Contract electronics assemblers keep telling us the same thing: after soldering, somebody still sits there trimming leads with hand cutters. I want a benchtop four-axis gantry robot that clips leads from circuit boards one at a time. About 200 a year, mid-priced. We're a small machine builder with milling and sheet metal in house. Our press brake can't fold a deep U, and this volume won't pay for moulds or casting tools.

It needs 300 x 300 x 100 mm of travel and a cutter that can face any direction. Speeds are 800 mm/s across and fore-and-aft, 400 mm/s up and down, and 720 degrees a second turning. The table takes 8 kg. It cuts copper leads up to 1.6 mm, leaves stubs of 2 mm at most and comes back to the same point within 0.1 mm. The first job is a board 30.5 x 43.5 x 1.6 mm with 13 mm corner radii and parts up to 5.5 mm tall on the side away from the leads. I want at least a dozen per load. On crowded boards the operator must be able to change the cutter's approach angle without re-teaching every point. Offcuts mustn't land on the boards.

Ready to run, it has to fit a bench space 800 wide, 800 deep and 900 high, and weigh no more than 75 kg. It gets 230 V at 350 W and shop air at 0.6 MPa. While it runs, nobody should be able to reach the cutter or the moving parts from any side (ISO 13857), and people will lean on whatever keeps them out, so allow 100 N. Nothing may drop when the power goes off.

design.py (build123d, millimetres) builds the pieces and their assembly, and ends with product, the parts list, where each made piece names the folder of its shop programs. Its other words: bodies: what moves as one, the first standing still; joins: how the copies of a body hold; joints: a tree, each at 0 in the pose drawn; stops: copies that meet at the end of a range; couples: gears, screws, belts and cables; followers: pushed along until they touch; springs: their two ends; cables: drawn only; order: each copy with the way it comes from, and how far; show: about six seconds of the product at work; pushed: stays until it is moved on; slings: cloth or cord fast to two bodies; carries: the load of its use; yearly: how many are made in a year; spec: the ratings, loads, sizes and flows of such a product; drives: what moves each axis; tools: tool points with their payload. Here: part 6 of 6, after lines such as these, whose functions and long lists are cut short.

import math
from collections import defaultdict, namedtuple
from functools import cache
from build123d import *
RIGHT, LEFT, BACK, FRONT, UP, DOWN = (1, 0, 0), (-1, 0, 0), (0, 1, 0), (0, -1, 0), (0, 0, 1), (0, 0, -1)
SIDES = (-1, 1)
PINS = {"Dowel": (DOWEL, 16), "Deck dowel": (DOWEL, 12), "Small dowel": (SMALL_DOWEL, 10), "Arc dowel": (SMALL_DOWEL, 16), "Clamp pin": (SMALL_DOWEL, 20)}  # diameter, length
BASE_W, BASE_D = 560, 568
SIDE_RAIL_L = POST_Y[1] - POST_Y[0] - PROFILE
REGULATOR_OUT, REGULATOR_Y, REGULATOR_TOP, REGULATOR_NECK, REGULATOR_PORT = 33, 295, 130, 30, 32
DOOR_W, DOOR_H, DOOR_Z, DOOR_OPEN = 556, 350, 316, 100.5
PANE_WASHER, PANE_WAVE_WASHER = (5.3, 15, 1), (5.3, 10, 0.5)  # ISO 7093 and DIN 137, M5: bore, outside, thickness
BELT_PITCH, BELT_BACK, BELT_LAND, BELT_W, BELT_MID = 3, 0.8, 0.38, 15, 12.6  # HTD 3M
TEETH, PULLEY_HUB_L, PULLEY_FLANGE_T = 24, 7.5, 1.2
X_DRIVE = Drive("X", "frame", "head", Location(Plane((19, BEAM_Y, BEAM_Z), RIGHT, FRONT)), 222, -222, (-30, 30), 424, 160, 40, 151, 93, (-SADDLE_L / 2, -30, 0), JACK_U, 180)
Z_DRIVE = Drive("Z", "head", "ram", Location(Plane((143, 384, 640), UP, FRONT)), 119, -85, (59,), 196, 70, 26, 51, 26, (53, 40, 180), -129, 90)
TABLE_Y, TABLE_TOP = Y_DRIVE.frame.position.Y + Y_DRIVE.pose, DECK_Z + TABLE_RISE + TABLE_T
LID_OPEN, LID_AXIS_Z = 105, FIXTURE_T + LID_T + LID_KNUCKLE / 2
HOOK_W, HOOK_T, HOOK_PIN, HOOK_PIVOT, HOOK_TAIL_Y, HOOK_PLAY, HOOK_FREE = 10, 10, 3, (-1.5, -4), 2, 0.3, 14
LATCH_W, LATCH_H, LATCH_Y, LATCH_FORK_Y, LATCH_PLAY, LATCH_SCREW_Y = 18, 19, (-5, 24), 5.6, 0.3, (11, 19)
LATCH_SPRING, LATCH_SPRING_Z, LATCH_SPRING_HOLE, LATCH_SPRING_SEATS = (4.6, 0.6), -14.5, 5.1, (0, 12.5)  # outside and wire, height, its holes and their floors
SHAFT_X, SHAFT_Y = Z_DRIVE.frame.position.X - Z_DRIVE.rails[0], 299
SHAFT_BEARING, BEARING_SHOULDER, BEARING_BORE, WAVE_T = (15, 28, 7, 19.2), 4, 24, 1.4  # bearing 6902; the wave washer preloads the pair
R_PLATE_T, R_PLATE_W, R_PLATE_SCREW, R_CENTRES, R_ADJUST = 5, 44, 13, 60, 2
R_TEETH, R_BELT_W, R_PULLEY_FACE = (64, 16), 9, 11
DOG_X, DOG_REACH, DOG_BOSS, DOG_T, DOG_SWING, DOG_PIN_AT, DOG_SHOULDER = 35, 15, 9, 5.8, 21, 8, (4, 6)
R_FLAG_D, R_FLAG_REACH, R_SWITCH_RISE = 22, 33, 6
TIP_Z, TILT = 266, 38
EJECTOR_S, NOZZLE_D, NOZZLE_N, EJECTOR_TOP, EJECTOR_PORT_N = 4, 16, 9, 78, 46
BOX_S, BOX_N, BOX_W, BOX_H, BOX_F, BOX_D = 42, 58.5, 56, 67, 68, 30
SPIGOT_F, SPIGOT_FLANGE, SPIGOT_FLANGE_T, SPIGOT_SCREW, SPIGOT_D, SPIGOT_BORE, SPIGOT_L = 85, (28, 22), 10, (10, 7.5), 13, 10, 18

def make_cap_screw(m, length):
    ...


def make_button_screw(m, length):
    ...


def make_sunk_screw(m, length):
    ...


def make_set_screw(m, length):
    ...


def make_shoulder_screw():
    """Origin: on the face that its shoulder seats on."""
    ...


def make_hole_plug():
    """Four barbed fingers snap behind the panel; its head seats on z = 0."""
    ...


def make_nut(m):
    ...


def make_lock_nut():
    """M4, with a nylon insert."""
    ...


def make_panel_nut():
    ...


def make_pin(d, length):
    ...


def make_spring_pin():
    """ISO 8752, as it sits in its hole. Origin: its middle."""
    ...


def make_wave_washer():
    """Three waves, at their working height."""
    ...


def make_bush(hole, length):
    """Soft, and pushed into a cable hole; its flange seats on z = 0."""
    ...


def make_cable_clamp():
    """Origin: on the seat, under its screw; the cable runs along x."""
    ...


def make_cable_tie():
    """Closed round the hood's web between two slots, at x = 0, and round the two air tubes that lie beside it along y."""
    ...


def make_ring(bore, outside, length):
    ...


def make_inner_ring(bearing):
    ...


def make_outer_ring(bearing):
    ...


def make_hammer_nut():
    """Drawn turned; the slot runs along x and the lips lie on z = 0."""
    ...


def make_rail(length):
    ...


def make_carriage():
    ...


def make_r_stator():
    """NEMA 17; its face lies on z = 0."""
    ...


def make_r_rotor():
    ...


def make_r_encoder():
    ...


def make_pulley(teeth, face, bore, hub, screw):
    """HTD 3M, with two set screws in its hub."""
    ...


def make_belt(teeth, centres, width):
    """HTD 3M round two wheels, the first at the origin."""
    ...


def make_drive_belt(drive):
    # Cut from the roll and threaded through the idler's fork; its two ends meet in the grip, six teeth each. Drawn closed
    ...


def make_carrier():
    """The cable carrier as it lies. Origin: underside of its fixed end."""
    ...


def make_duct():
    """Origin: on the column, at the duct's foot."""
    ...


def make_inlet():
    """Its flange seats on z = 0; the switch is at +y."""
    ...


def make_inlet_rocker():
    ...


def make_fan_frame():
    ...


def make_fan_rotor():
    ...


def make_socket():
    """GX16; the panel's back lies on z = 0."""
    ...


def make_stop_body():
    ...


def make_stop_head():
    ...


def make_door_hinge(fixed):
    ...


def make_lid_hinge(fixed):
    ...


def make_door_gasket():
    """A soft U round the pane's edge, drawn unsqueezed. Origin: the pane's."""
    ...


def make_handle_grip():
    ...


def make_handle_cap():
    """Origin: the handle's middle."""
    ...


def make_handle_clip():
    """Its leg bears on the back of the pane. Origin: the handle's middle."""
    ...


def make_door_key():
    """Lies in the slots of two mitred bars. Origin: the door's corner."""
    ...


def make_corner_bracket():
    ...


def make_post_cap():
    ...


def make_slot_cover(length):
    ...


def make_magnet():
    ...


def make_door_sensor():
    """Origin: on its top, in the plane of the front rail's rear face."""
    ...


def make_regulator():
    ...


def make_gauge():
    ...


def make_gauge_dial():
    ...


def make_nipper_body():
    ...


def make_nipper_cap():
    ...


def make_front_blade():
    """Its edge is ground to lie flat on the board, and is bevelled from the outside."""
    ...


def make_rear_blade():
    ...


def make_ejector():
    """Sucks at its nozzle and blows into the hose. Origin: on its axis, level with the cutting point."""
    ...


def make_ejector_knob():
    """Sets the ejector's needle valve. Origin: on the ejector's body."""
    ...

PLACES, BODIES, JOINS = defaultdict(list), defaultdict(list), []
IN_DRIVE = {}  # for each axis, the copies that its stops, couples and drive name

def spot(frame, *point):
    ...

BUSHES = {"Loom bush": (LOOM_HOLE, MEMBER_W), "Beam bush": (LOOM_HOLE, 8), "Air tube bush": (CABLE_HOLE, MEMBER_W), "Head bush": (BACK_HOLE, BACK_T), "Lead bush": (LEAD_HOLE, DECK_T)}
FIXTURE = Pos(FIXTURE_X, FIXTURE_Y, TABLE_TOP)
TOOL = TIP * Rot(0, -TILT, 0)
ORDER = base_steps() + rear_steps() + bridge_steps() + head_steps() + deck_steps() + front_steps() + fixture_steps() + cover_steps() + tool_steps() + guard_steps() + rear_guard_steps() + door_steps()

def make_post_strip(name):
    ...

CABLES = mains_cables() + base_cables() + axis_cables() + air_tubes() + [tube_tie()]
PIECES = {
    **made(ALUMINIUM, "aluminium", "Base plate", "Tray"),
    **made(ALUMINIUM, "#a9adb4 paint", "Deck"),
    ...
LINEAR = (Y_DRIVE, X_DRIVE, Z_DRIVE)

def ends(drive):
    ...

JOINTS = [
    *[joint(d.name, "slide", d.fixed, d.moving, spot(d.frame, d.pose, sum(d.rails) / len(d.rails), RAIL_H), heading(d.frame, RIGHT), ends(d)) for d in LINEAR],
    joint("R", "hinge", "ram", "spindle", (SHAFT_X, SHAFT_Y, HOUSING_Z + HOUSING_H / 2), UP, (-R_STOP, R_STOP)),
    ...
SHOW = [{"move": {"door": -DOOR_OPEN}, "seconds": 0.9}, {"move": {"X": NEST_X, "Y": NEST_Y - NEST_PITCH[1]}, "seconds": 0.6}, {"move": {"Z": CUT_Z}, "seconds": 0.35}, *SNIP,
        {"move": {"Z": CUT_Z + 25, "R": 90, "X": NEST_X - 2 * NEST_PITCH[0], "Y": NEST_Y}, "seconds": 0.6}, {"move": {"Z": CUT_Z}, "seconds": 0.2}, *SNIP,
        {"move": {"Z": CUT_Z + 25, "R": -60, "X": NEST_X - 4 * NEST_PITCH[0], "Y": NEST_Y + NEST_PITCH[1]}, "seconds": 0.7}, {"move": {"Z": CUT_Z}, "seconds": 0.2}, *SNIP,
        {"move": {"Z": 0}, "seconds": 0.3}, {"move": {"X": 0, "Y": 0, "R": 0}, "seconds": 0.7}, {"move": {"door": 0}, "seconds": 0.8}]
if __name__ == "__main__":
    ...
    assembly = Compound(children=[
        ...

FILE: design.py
        *[at * make_stop_body() for at in PLACES["Stop button body"]],  # Stop button body
        *[at * make_stop_head() for at in PLACES["Stop button head"]],  # Stop button head
        *[at * make_panel_nut() for at in PLACES["Panel nut"]],  # Panel nut
        *[at * make_lock_nut() for at in PLACES["Lock nut"]],  # Lock nut
        *[at * make_inlet() for at in PLACES["Mains inlet"]],  # Mains inlet
        *[at * make_inlet_rocker() for at in PLACES["Mains switch"]],  # Mains switch
        *[at * make_nut(3) for at in PLACES["Nut M3"]],  # Nut M3
        *[at * make_fan_frame() for at in PLACES["Fan frame"]],  # Fan frame
        *[at * make_fan_rotor() for at in PLACES["Fan rotor"]],  # Fan rotor
        *[at * make_socket() for at in PLACES["Pendant socket"]],  # Pendant socket
        *[at * make_bush(*BUSHES["Beam bush"]) for at in PLACES["Beam bush"]],  # Beam bush
        *[at * make_drive_belt(X_DRIVE) for at in PLACES["X belt"]],  # X belt
        *[at * make_duct() for at in PLACES["Wiring duct"]],  # Wiring duct
        *[at * make_pin(*PINS["Dowel"]) for at in PLACES["Dowel"]],  # Dowel
        *[at * make_pin(HOOK_PIN, LATCH_W) for at in PLACES["Hook pin"]],  # Hook pin
        *[at * make_pin(*PINS["Deck dowel"]) for at in PLACES["Deck dowel"]],  # Deck dowel
        *[at * make_pin(*PINS["Small dowel"]) for at in PLACES["Small dowel"]],  # Small dowel
        *[at * make_pin(*PINS["Arc dowel"]) for at in PLACES["Arc dowel"]],  # Arc dowel
        *[at * make_pin(*PINS["Clamp pin"]) for at in PLACES["Clamp pin"]],  # Clamp pin
        *[at * make_lid_hinge(True) for at in PLACES["Lid hinge fixed leaf"]],  # Lid hinge fixed leaf
        *[at * make_lid_hinge(False) for at in PLACES["Lid hinge moving leaf"]],  # Lid hinge moving leaf
        *[at * make_bush(*BUSHES["Head bush"]) for at in PLACES["Head bush"]],  # Head bush
        *[at * make_carriage() for at in PLACES["Z carriage"]],  # Z carriage
        *[at * make_rail(Z_DRIVE.rail_l) for at in PLACES["Z rail"]],  # Z rail
        *[at * make_drive_belt(Z_DRIVE) for at in PLACES["Z belt"]],  # Z belt
        *[at * make_ring(3.2, 6, R_SWITCH_RISE) for at in PLACES["Switch spacer"]],  # Switch spacer
        *[at * make_cable_clamp() for at in PLACES["Cable clamp"]],  # Cable clamp
        *[at * make_spring_pin() for at in PLACES["Shaft pin"]],  # Shaft pin
        *[at * make_outer_ring(SHAFT_BEARING) for at in PLACES["Shaft bearing outer ring"]],  # Shaft bearing outer ring
        *[at * make_inner_ring(SHAFT_BEARING) for at in PLACES["Shaft bearing inner ring"]],  # Shaft bearing inner ring
        *[at * make_wave_washer() for at in PLACES["Wave washer"]],  # Wave washer
        *[at * make_pulley(R_TEETH[0], R_PULLEY_FACE, 10, 25, 4) for at in PLACES["R shaft pulley"]],  # R shaft pulley
        *[at * make_nut(10) for at in PLACES["Spindle nut"]],  # Spindle nut
        *[at * make_shoulder_screw() for at in PLACES["Shoulder screw"]],  # Shoulder screw
        *[at * make_r_stator() for at in PLACES["R motor stator"]],  # R motor stator
        *[at * make_r_encoder() for at in PLACES["R motor encoder"]],  # R motor encoder
        *[at * make_r_rotor() for at in PLACES["R motor rotor"]],  # R motor rotor

        *[at * make_pulley(R_TEETH[1], R_PULLEY_FACE, 5, 14, 3) for at in PLACES["R motor pulley"]],  # R motor pulley
        *[at * make_belt(R_TEETH, R_CENTRES, R_BELT_W) for at in PLACES["R belt"]],  # R belt
        *[at * make_carrier() for at in PLACES["Cable carrier"]],  # Cable carrier
        *[at * make_cable_tie() for at in PLACES["Cable tie"]],  # Cable tie
        *[at * make_nipper_body() for at in PLACES["Nipper body"]],  # Nipper body
        *[at * make_nipper_cap() for at in PLACES["Nipper cap"]],  # Nipper cap
        *[at * make_front_blade() for at in PLACES["Front blade"]],  # Front blade
        *[at * make_rear_blade() for at in PLACES["Rear blade"]],  # Rear blade
        *[at * make_ejector() for at in PLACES["Ejector"]],  # Ejector
        *[at * make_ejector_knob() for at in PLACES["Ejector knob"]],  # Ejector knob
        *[at * make_hole_plug() for at in PLACES["Window plug"]],  # Window plug
        *[at * make_post_cap() for at in PLACES["Post cap"]],  # Post cap
        *[at * make_hammer_nut() for at in PLACES["Hammer nut"]],  # Hammer nut
        *[at * make_ring(*PANE_WASHER) for at in PLACES["Pane washer"]],  # Pane washer
        *[at * make_ring(*PANE_WAVE_WASHER) for at in PLACES["Pane wave washer"]],  # Pane wave washer
        *[at * make_corner_bracket() for at in PLACES["Corner bracket"]],  # Corner bracket
        *[at * make_slot_cover(SIDE_RAIL_L) for at in PLACES["Side rail strip"]],  # Side rail strip
        *[at * make_slot_cover(BASE_W) for at in PLACES["Front rail strip"]],  # Front rail strip
        *[at * make_post_strip("Left post strip") for at in PLACES["Left post strip"]],  # Left post strip
        *[at * make_post_strip("Low post strip") for at in PLACES["Low post strip"]],  # Low post strip
        *[at * make_post_strip("Middle post strip") for at in PLACES["Middle post strip"]],  # Middle post strip
        *[at * make_post_strip("High post strip") for at in PLACES["High post strip"]],  # High post strip
        *[at * make_magnet() for at in PLACES["Door magnet"]],  # Door magnet
        *[at * make_door_sensor() for at in PLACES["Door sensor"]],  # Door sensor
        *[at * make_regulator() for at in PLACES["Regulator"]],  # Regulator
        *[at * make_gauge() for at in PLACES["Gauge"]],  # Gauge
        *[at * make_gauge_dial() for at in PLACES["Gauge dial"]],  # Gauge dial
        *[at * make_ring(REGULATOR_NECK, 38, 6) for at in PLACES["Regulator ring"]],  # Regulator ring
        *[at * make_door_gasket() for at in PLACES["Door gasket"]],  # Door gasket
        *[at * make_handle_grip() for at in PLACES["Handle grip"]],  # Handle grip
        *[at * make_handle_cap() for at in PLACES["Handle cap"]],  # Handle cap
        *[at * make_handle_clip() for at in PLACES["Handle clip"]],  # Handle clip
        *[at * make_door_key() for at in PLACES["Door corner key"]],  # Door corner key
        *[at * make_door_hinge(True) for at in PLACES["Door hinge fixed leaf"]],  # Door hinge fixed leaf
        *[at * make_door_hinge(False) for at in PLACES["Door hinge moving leaf"]],  # Door hinge moving leaf
        *[at * make_button_screw(3, 8) for at in PLACES["Black button screw M3x8"]],  # Black button screw M3x8
        *[at * make_button_screw(4, 16) for at in PLACES["Black button screw M4x16"]],  # Black button screw M4x16
        *[at * make_cap_screw(3, 8) for at in PLACES["Black screw M3x8"]],  # Black screw M3x8
        *[at * make_cap_screw(3, 10) for at in PLACES["Black screw M3x10"]],  # Black screw M3x10
        *[at * make_cap_screw(3, 14) for at in PLACES["Black screw M3x14, thread lock"]],  # Black screw M3x14, thread lock
        *[at * make_cap_screw(3, 16) for at in PLACES["Black screw M3x16, thread lock"]],  # Black screw M3x16, thread lock
        *[at * make_cap_screw(4, 8) for at in PLACES["Black screw M4x8"]],  # Black screw M4x8
        *[at * make_cap_screw(4, 25) for at in PLACES["Black screw M4x25"]],  # Black screw M4x25
        *[at * make_set_screw(4, 5) for at in PLACES["Black set screw M4x5"]],  # Black set screw M4x5
        *[at * make_button_screw(3, 5) for at in PLACES["Button screw M3x5, thread lock"]],  # Button screw M3x5, thread lock
        *[at * make_button_screw(3, 6) for at in PLACES["Button screw M3x6"]],  # Button screw M3x6
        *[at * make_button_screw(3, 6) for at in PLACES["Button screw M3x6, thread lock"]],  # Button screw M3x6, thread lock
        *[at * make_button_screw(3, 8) for at in PLACES["Button screw M3x8"]],  # Button screw M3x8
        *[at * make_button_screw(3, 12) for at in PLACES["Button screw M3x12, thread lock"]],  # Button screw M3x12, thread lock
        *[at * make_button_screw(4, 8) for at in PLACES["Button screw M4x8"]],  # Button screw M4x8
        *[at * make_button_screw(4, 12) for at in PLACES["Button screw M4x12"]],  # Button screw M4x12
        *[at * make_button_screw(4, 35) for at in PLACES["Button screw M4x35"]],  # Button screw M4x35
        *[at * make_button_screw(5, 8) for at in PLACES["Button screw M5x8"]],  # Button screw M5x8
        *[at * make_button_screw(5, 8) for at in PLACES["Button screw M5x8, thread lock"]],  # Button screw M5x8, thread lock
        *[at * make_button_screw(5, 10) for at in PLACES["Button screw M5x10"]],  # Button screw M5x10
        *[at * make_button_screw(5, 12) for at in PLACES["Button screw M5x12"]],  # Button screw M5x12
        *[at * make_cap_screw(3, 8) for at in PLACES["Cap screw M3x8, thread lock"]],  # Cap screw M3x8, thread lock
        *[at * make_cap_screw(3, 10) for at in PLACES["Cap screw M3x10, thread lock"]],  # Cap screw M3x10, thread lock
        *[at * make_cap_screw(3, 12) for at in PLACES["Cap screw M3x12, thread lock"]],  # Cap screw M3x12, thread lock
        *[at * make_cap_screw(3, 16) for at in PLACES["Cap screw M3x16, thread lock"]],  # Cap screw M3x16, thread lock
        *[at * make_cap_screw(3, 25) for at in PLACES["Cap screw M3x25, thread lock"]],  # Cap screw M3x25, thread lock
        *[at * make_cap_screw(3, 40) for at in PLACES["Cap screw M3x40, thread lock"]],  # Cap screw M3x40, thread lock
        *[at * make_cap_screw(4, 8) for at in PLACES["Cap screw M4x8"]],  # Cap screw M4x8
        *[at * make_cap_screw(4, 12) for at in PLACES["Cap screw M4x12, thread lock"]],  # Cap screw M4x12, thread lock
        *[at * make_cap_screw(4, 20) for at in PLACES["Cap screw M4x20, thread lock"]],  # Cap screw M4x20, thread lock
        *[at * make_cap_screw(4, 25) for at in PLACES["Cap screw M4x25"]],  # Cap screw M4x25
        *[at * make_cap_screw(4, 30) for at in PLACES["Cap screw M4x30, thread lock"]],  # Cap screw M4x30, thread lock
        *[at * make_cap_screw(5, 12) for at in PLACES["Cap screw M5x12"]],  # Cap screw M5x12
        *[at * make_cap_screw(5, 12) for at in PLACES["Cap screw M5x12, thread lock"]],  # Cap screw M5x12, thread lock
        *[at * make_cap_screw(5, 16) for at in PLACES["Cap screw M5x16"]],  # Cap screw M5x16
        *[at * make_cap_screw(5, 16) for at in PLACES["Cap screw M5x16, thread lock"]],  # Cap screw M5x16, thread lock
        *[at * make_cap_screw(5, 20) for at in PLACES["Cap screw M5x20"]],  # Cap screw M5x20
        *[at * make_cap_screw(5, 20) for at in PLACES["Cap screw M5x20, thread lock"]],  # Cap screw M5x20, thread lock
        *[at * make_cap_screw(6, 12) for at in PLACES["Cap screw M6x12"]],  # Cap screw M6x12
        *[at * make_cap_screw(6, 20) for at in PLACES["Cap screw M6x20"]],  # Cap screw M6x20
        *[at * make_cap_screw(6, 25) for at in PLACES["Cap screw M6x25, thread lock"]],  # Cap screw M6x25, thread lock
        *[at * make_cap_screw(6, 30) for at in PLACES["Cap screw M6x30"]],  # Cap screw M6x30
        *[at * make_cap_screw(8, 16) for at in PLACES["Cap screw M8x16"]],  # Cap screw M8x16
        *[at * make_cap_screw(8, 40) for at in PLACES["Cap screw M8x40"]],  # Cap screw M8x40
        *[at * make_cap_screw(4, 6) for at in PLACES["Earth screw M4x6"]],  # Earth screw M4x6
        *[at * make_set_screw(3, 4) for at in PLACES["Set screw M3x4, thread lock"]],  # Set screw M3x4, thread lock
        *[at * make_set_screw(4, 4) for at in PLACES["Set screw M4x4, thread lock"]],  # Set screw M4x4, thread lock
        *[at * make_set_screw(4, 6) for at in PLACES["Set screw M4x6"]],  # Set screw M4x6
        *[at * make_set_screw(4, 6) for at in PLACES["Set screw M4x6, thread lock"]],  # Set screw M4x6, thread lock
        *[at * make_sunk_screw(3, 6) for at in PLACES["Sunk screw M3x6, thread lock"]],  # Sunk screw M3x6, thread lock
        *[at * make_sunk_screw(3, 8) for at in PLACES["Sunk screw M3x8"]],  # Sunk screw M3x8
        *[at * make_sunk_screw(3, 10) for at in PLACES["Sunk screw M3x10"]],  # Sunk screw M3x10
        *[at * make_sunk_screw(4, 12) for at in PLACES["Sunk screw M4x12, thread lock"]],  # Sunk screw M4x12, thread lock
        *[at * make_sunk_screw(4, 20) for at in PLACES["Sunk screw M4x20"]],  # Sunk screw M4x20
        *[at * make_sunk_screw(5, 10) for at in PLACES["Sunk screw M5x10"]],  # Sunk screw M5x10
        *[at * make_cap_screw(4, 16) for at in PLACES["Tilt screw M4x16"]],  # Tilt screw M4x16
    ])

product = {
    "name": "Benchtop four-axis gantry robot that clips leads from circuit boards",
    "yearly": 200,
    "pieces": PIECES,
    "bodies": dict(BODIES),
    "joins": JOINS,
    "joints": JOINTS,
    "stops": [*[{"joint": d.name, "at": at, "between": [IN_DRIVE[d.name]["saddle"], buffer]} for d in LINEAR for at, buffer in zip(ends(d), IN_DRIVE[d.name]["buffers"])],
              # R ends where its cam has pushed the dog against either pin
              *[{"joint": "dog", "at": -side * DOG_SWING, "between": ["Stop dog-1", pin]} for side, pin in zip(SIDES, IN_DRIVE["R"]["pins"])],
              {"joint": "lid", "at": LID_OPEN, "between": ["Lid stop-1", "Fixture base-1"]},
              *[{"joint": "door", "at": -DOOR_OPEN, "between": [f"Strike plate-{k}", f"Door magnet-{k}"]} for k in (1, 2)]],
    "couples": [
        *[couple for d in LINEAR for couple in (
            {"follows": f"{d.name} rotor", "drive": d.name, "ratio": -360 / (TEETH * BELT_PITCH), "between": [IN_DRIVE[d.name]["pulley"], IN_DRIVE[d.name]["grip"]], "belt": f"{d.name} belt-1"},
            {"follows": f"{d.name} idler", "drive": f"{d.name} rotor", "between": [IN_DRIVE[d.name]["idler"], IN_DRIVE[d.name]["pulley"]], "belt": f"{d.name} belt-1"})],
        {"follows": "R rotor", "drive": "R", "ratio": R_TEETH[0] / R_TEETH[1], "between": ["R motor pulley-1", "R shaft pulley-1"], "belt": "R belt-1"}],
    "followers": [{"joint": "dog", "between": ["Stop dog-1", "Stop cam-1"], "pushed": True}],
    "springs": [{"copy": "Latch spring-1", "from": ["hook", spot(FIXTURE, 0, LATCH_SPRING_SEATS[0], LATCH_SPRING_Z)], "to": ["table", spot(FIXTURE, 0, LATCH_SPRING_SEATS[1], LATCH_SPRING_Z)]}],
    "slings": [["Cable carrier-1", "frame", "head"]],  # a chain of plastic links that rolls as the head travels, and is never taut
    # Mains: through the fused inlet's switch and the filter to the supply (2 A at 230 V), by short wires. Earth goes to its own screw in the tray, and from six more screws there to the supply, the deck, both panels and both members; each lug has a bare seat.
    # 24 V rail: from the 350 W supply, 14.6 A, to the fuse block. Each of its ways leaves by a two-core cable: 5 A for the X, Y and Z drivers, 3 A for the R driver, 2 A for the board (with the fan), 2 A for the safety relay and its contacts.
    # Drivers and encoders stay live, so that no position is lost at a stop or while the door is open.
    # Safety relay: the stop button's two contacts or the door sensor's two outputs release it, and only the reset button's second contact brings it back.
    # It takes the switched 24 V rail (0.63 A, fused at 1.1 A on the board) from both valves and the Z brake at once, and signals the board to halt the axes; 0.3 s later it opens both torque-off channels of each driver, by a 3 mm cable.
    # 5 V rail: from the converter on the controller board, 0.4 A, for the controller, the drivers' inputs, the home switches and the pendant.
    # Y, X and Z motors (4 A a phase) and R motor (2 A): each from its own 6 A driver by a 6 mm hybrid cable that also carries its encoder; step, direction, enable, alarm and the alarm's return by a 4 mm cable from the board.
    "cables": CABLES,
    "order": ORDER,
    "show": SHOW,
    "drives": [*[{"joint": d.name, "by": [IN_DRIVE[d.name]["stator"], IN_DRIVE[d.name]["rotor"]], "rated": 55, "peak": 100, "speed": speed, "brake": d is Z_DRIVE} for d, speed in zip(LINEAR, (800, 800, 400))],
               {"joint": "R", "by": ["R motor stator-1", "R motor rotor-1"], "rated": 1.2, "peak": 2.2, "speed": 720},
               *[{"joint": name.lower(), "by": ["Nipper body-1", f"{name}-1"], "rated": 18, "peak": 24, "speed": 50} for name in ("Front blade", "Rear blade")]],
    "tools": [{"on": "Nipper body-1", "at": [SHAFT_X, SHAFT_Y, TIP_Z], "payload_kg": 0.05}, {"on": "Table-1", "at": [0, TABLE_Y, TABLE_TOP], "payload_kg": 8}],
    "carries": [{"on": ["Table-1"], "newtons": 80}],
    "spec": {"grams": 66100, "volts": 230, "watts": 350,
             "loads": [{"on": "Nipper body-1", "newtons": 100, "way": list(BACK), "at": [SHAFT_X, SHAFT_Y, TIP_Z]}],  # a drive's peak force, with the tool run against the fixture
             "flows": [{"of": "air", "bar": 0.3, "in": spot(TOOL, *start), "out": spot(TOOL, *end), "bore": 8} for start, end in (
                 ((EJECTOR_S, 0, NOZZLE_N + 2), (EJECTOR_S, 0, EJECTOR_TOP - 2)), ((BOX_S, SPIGOT_F, BOX_N + BOX_H / 2 + SPIGOT_L), (BOX_S, SPIGOT_F + 3, BOX_N)))]},
}
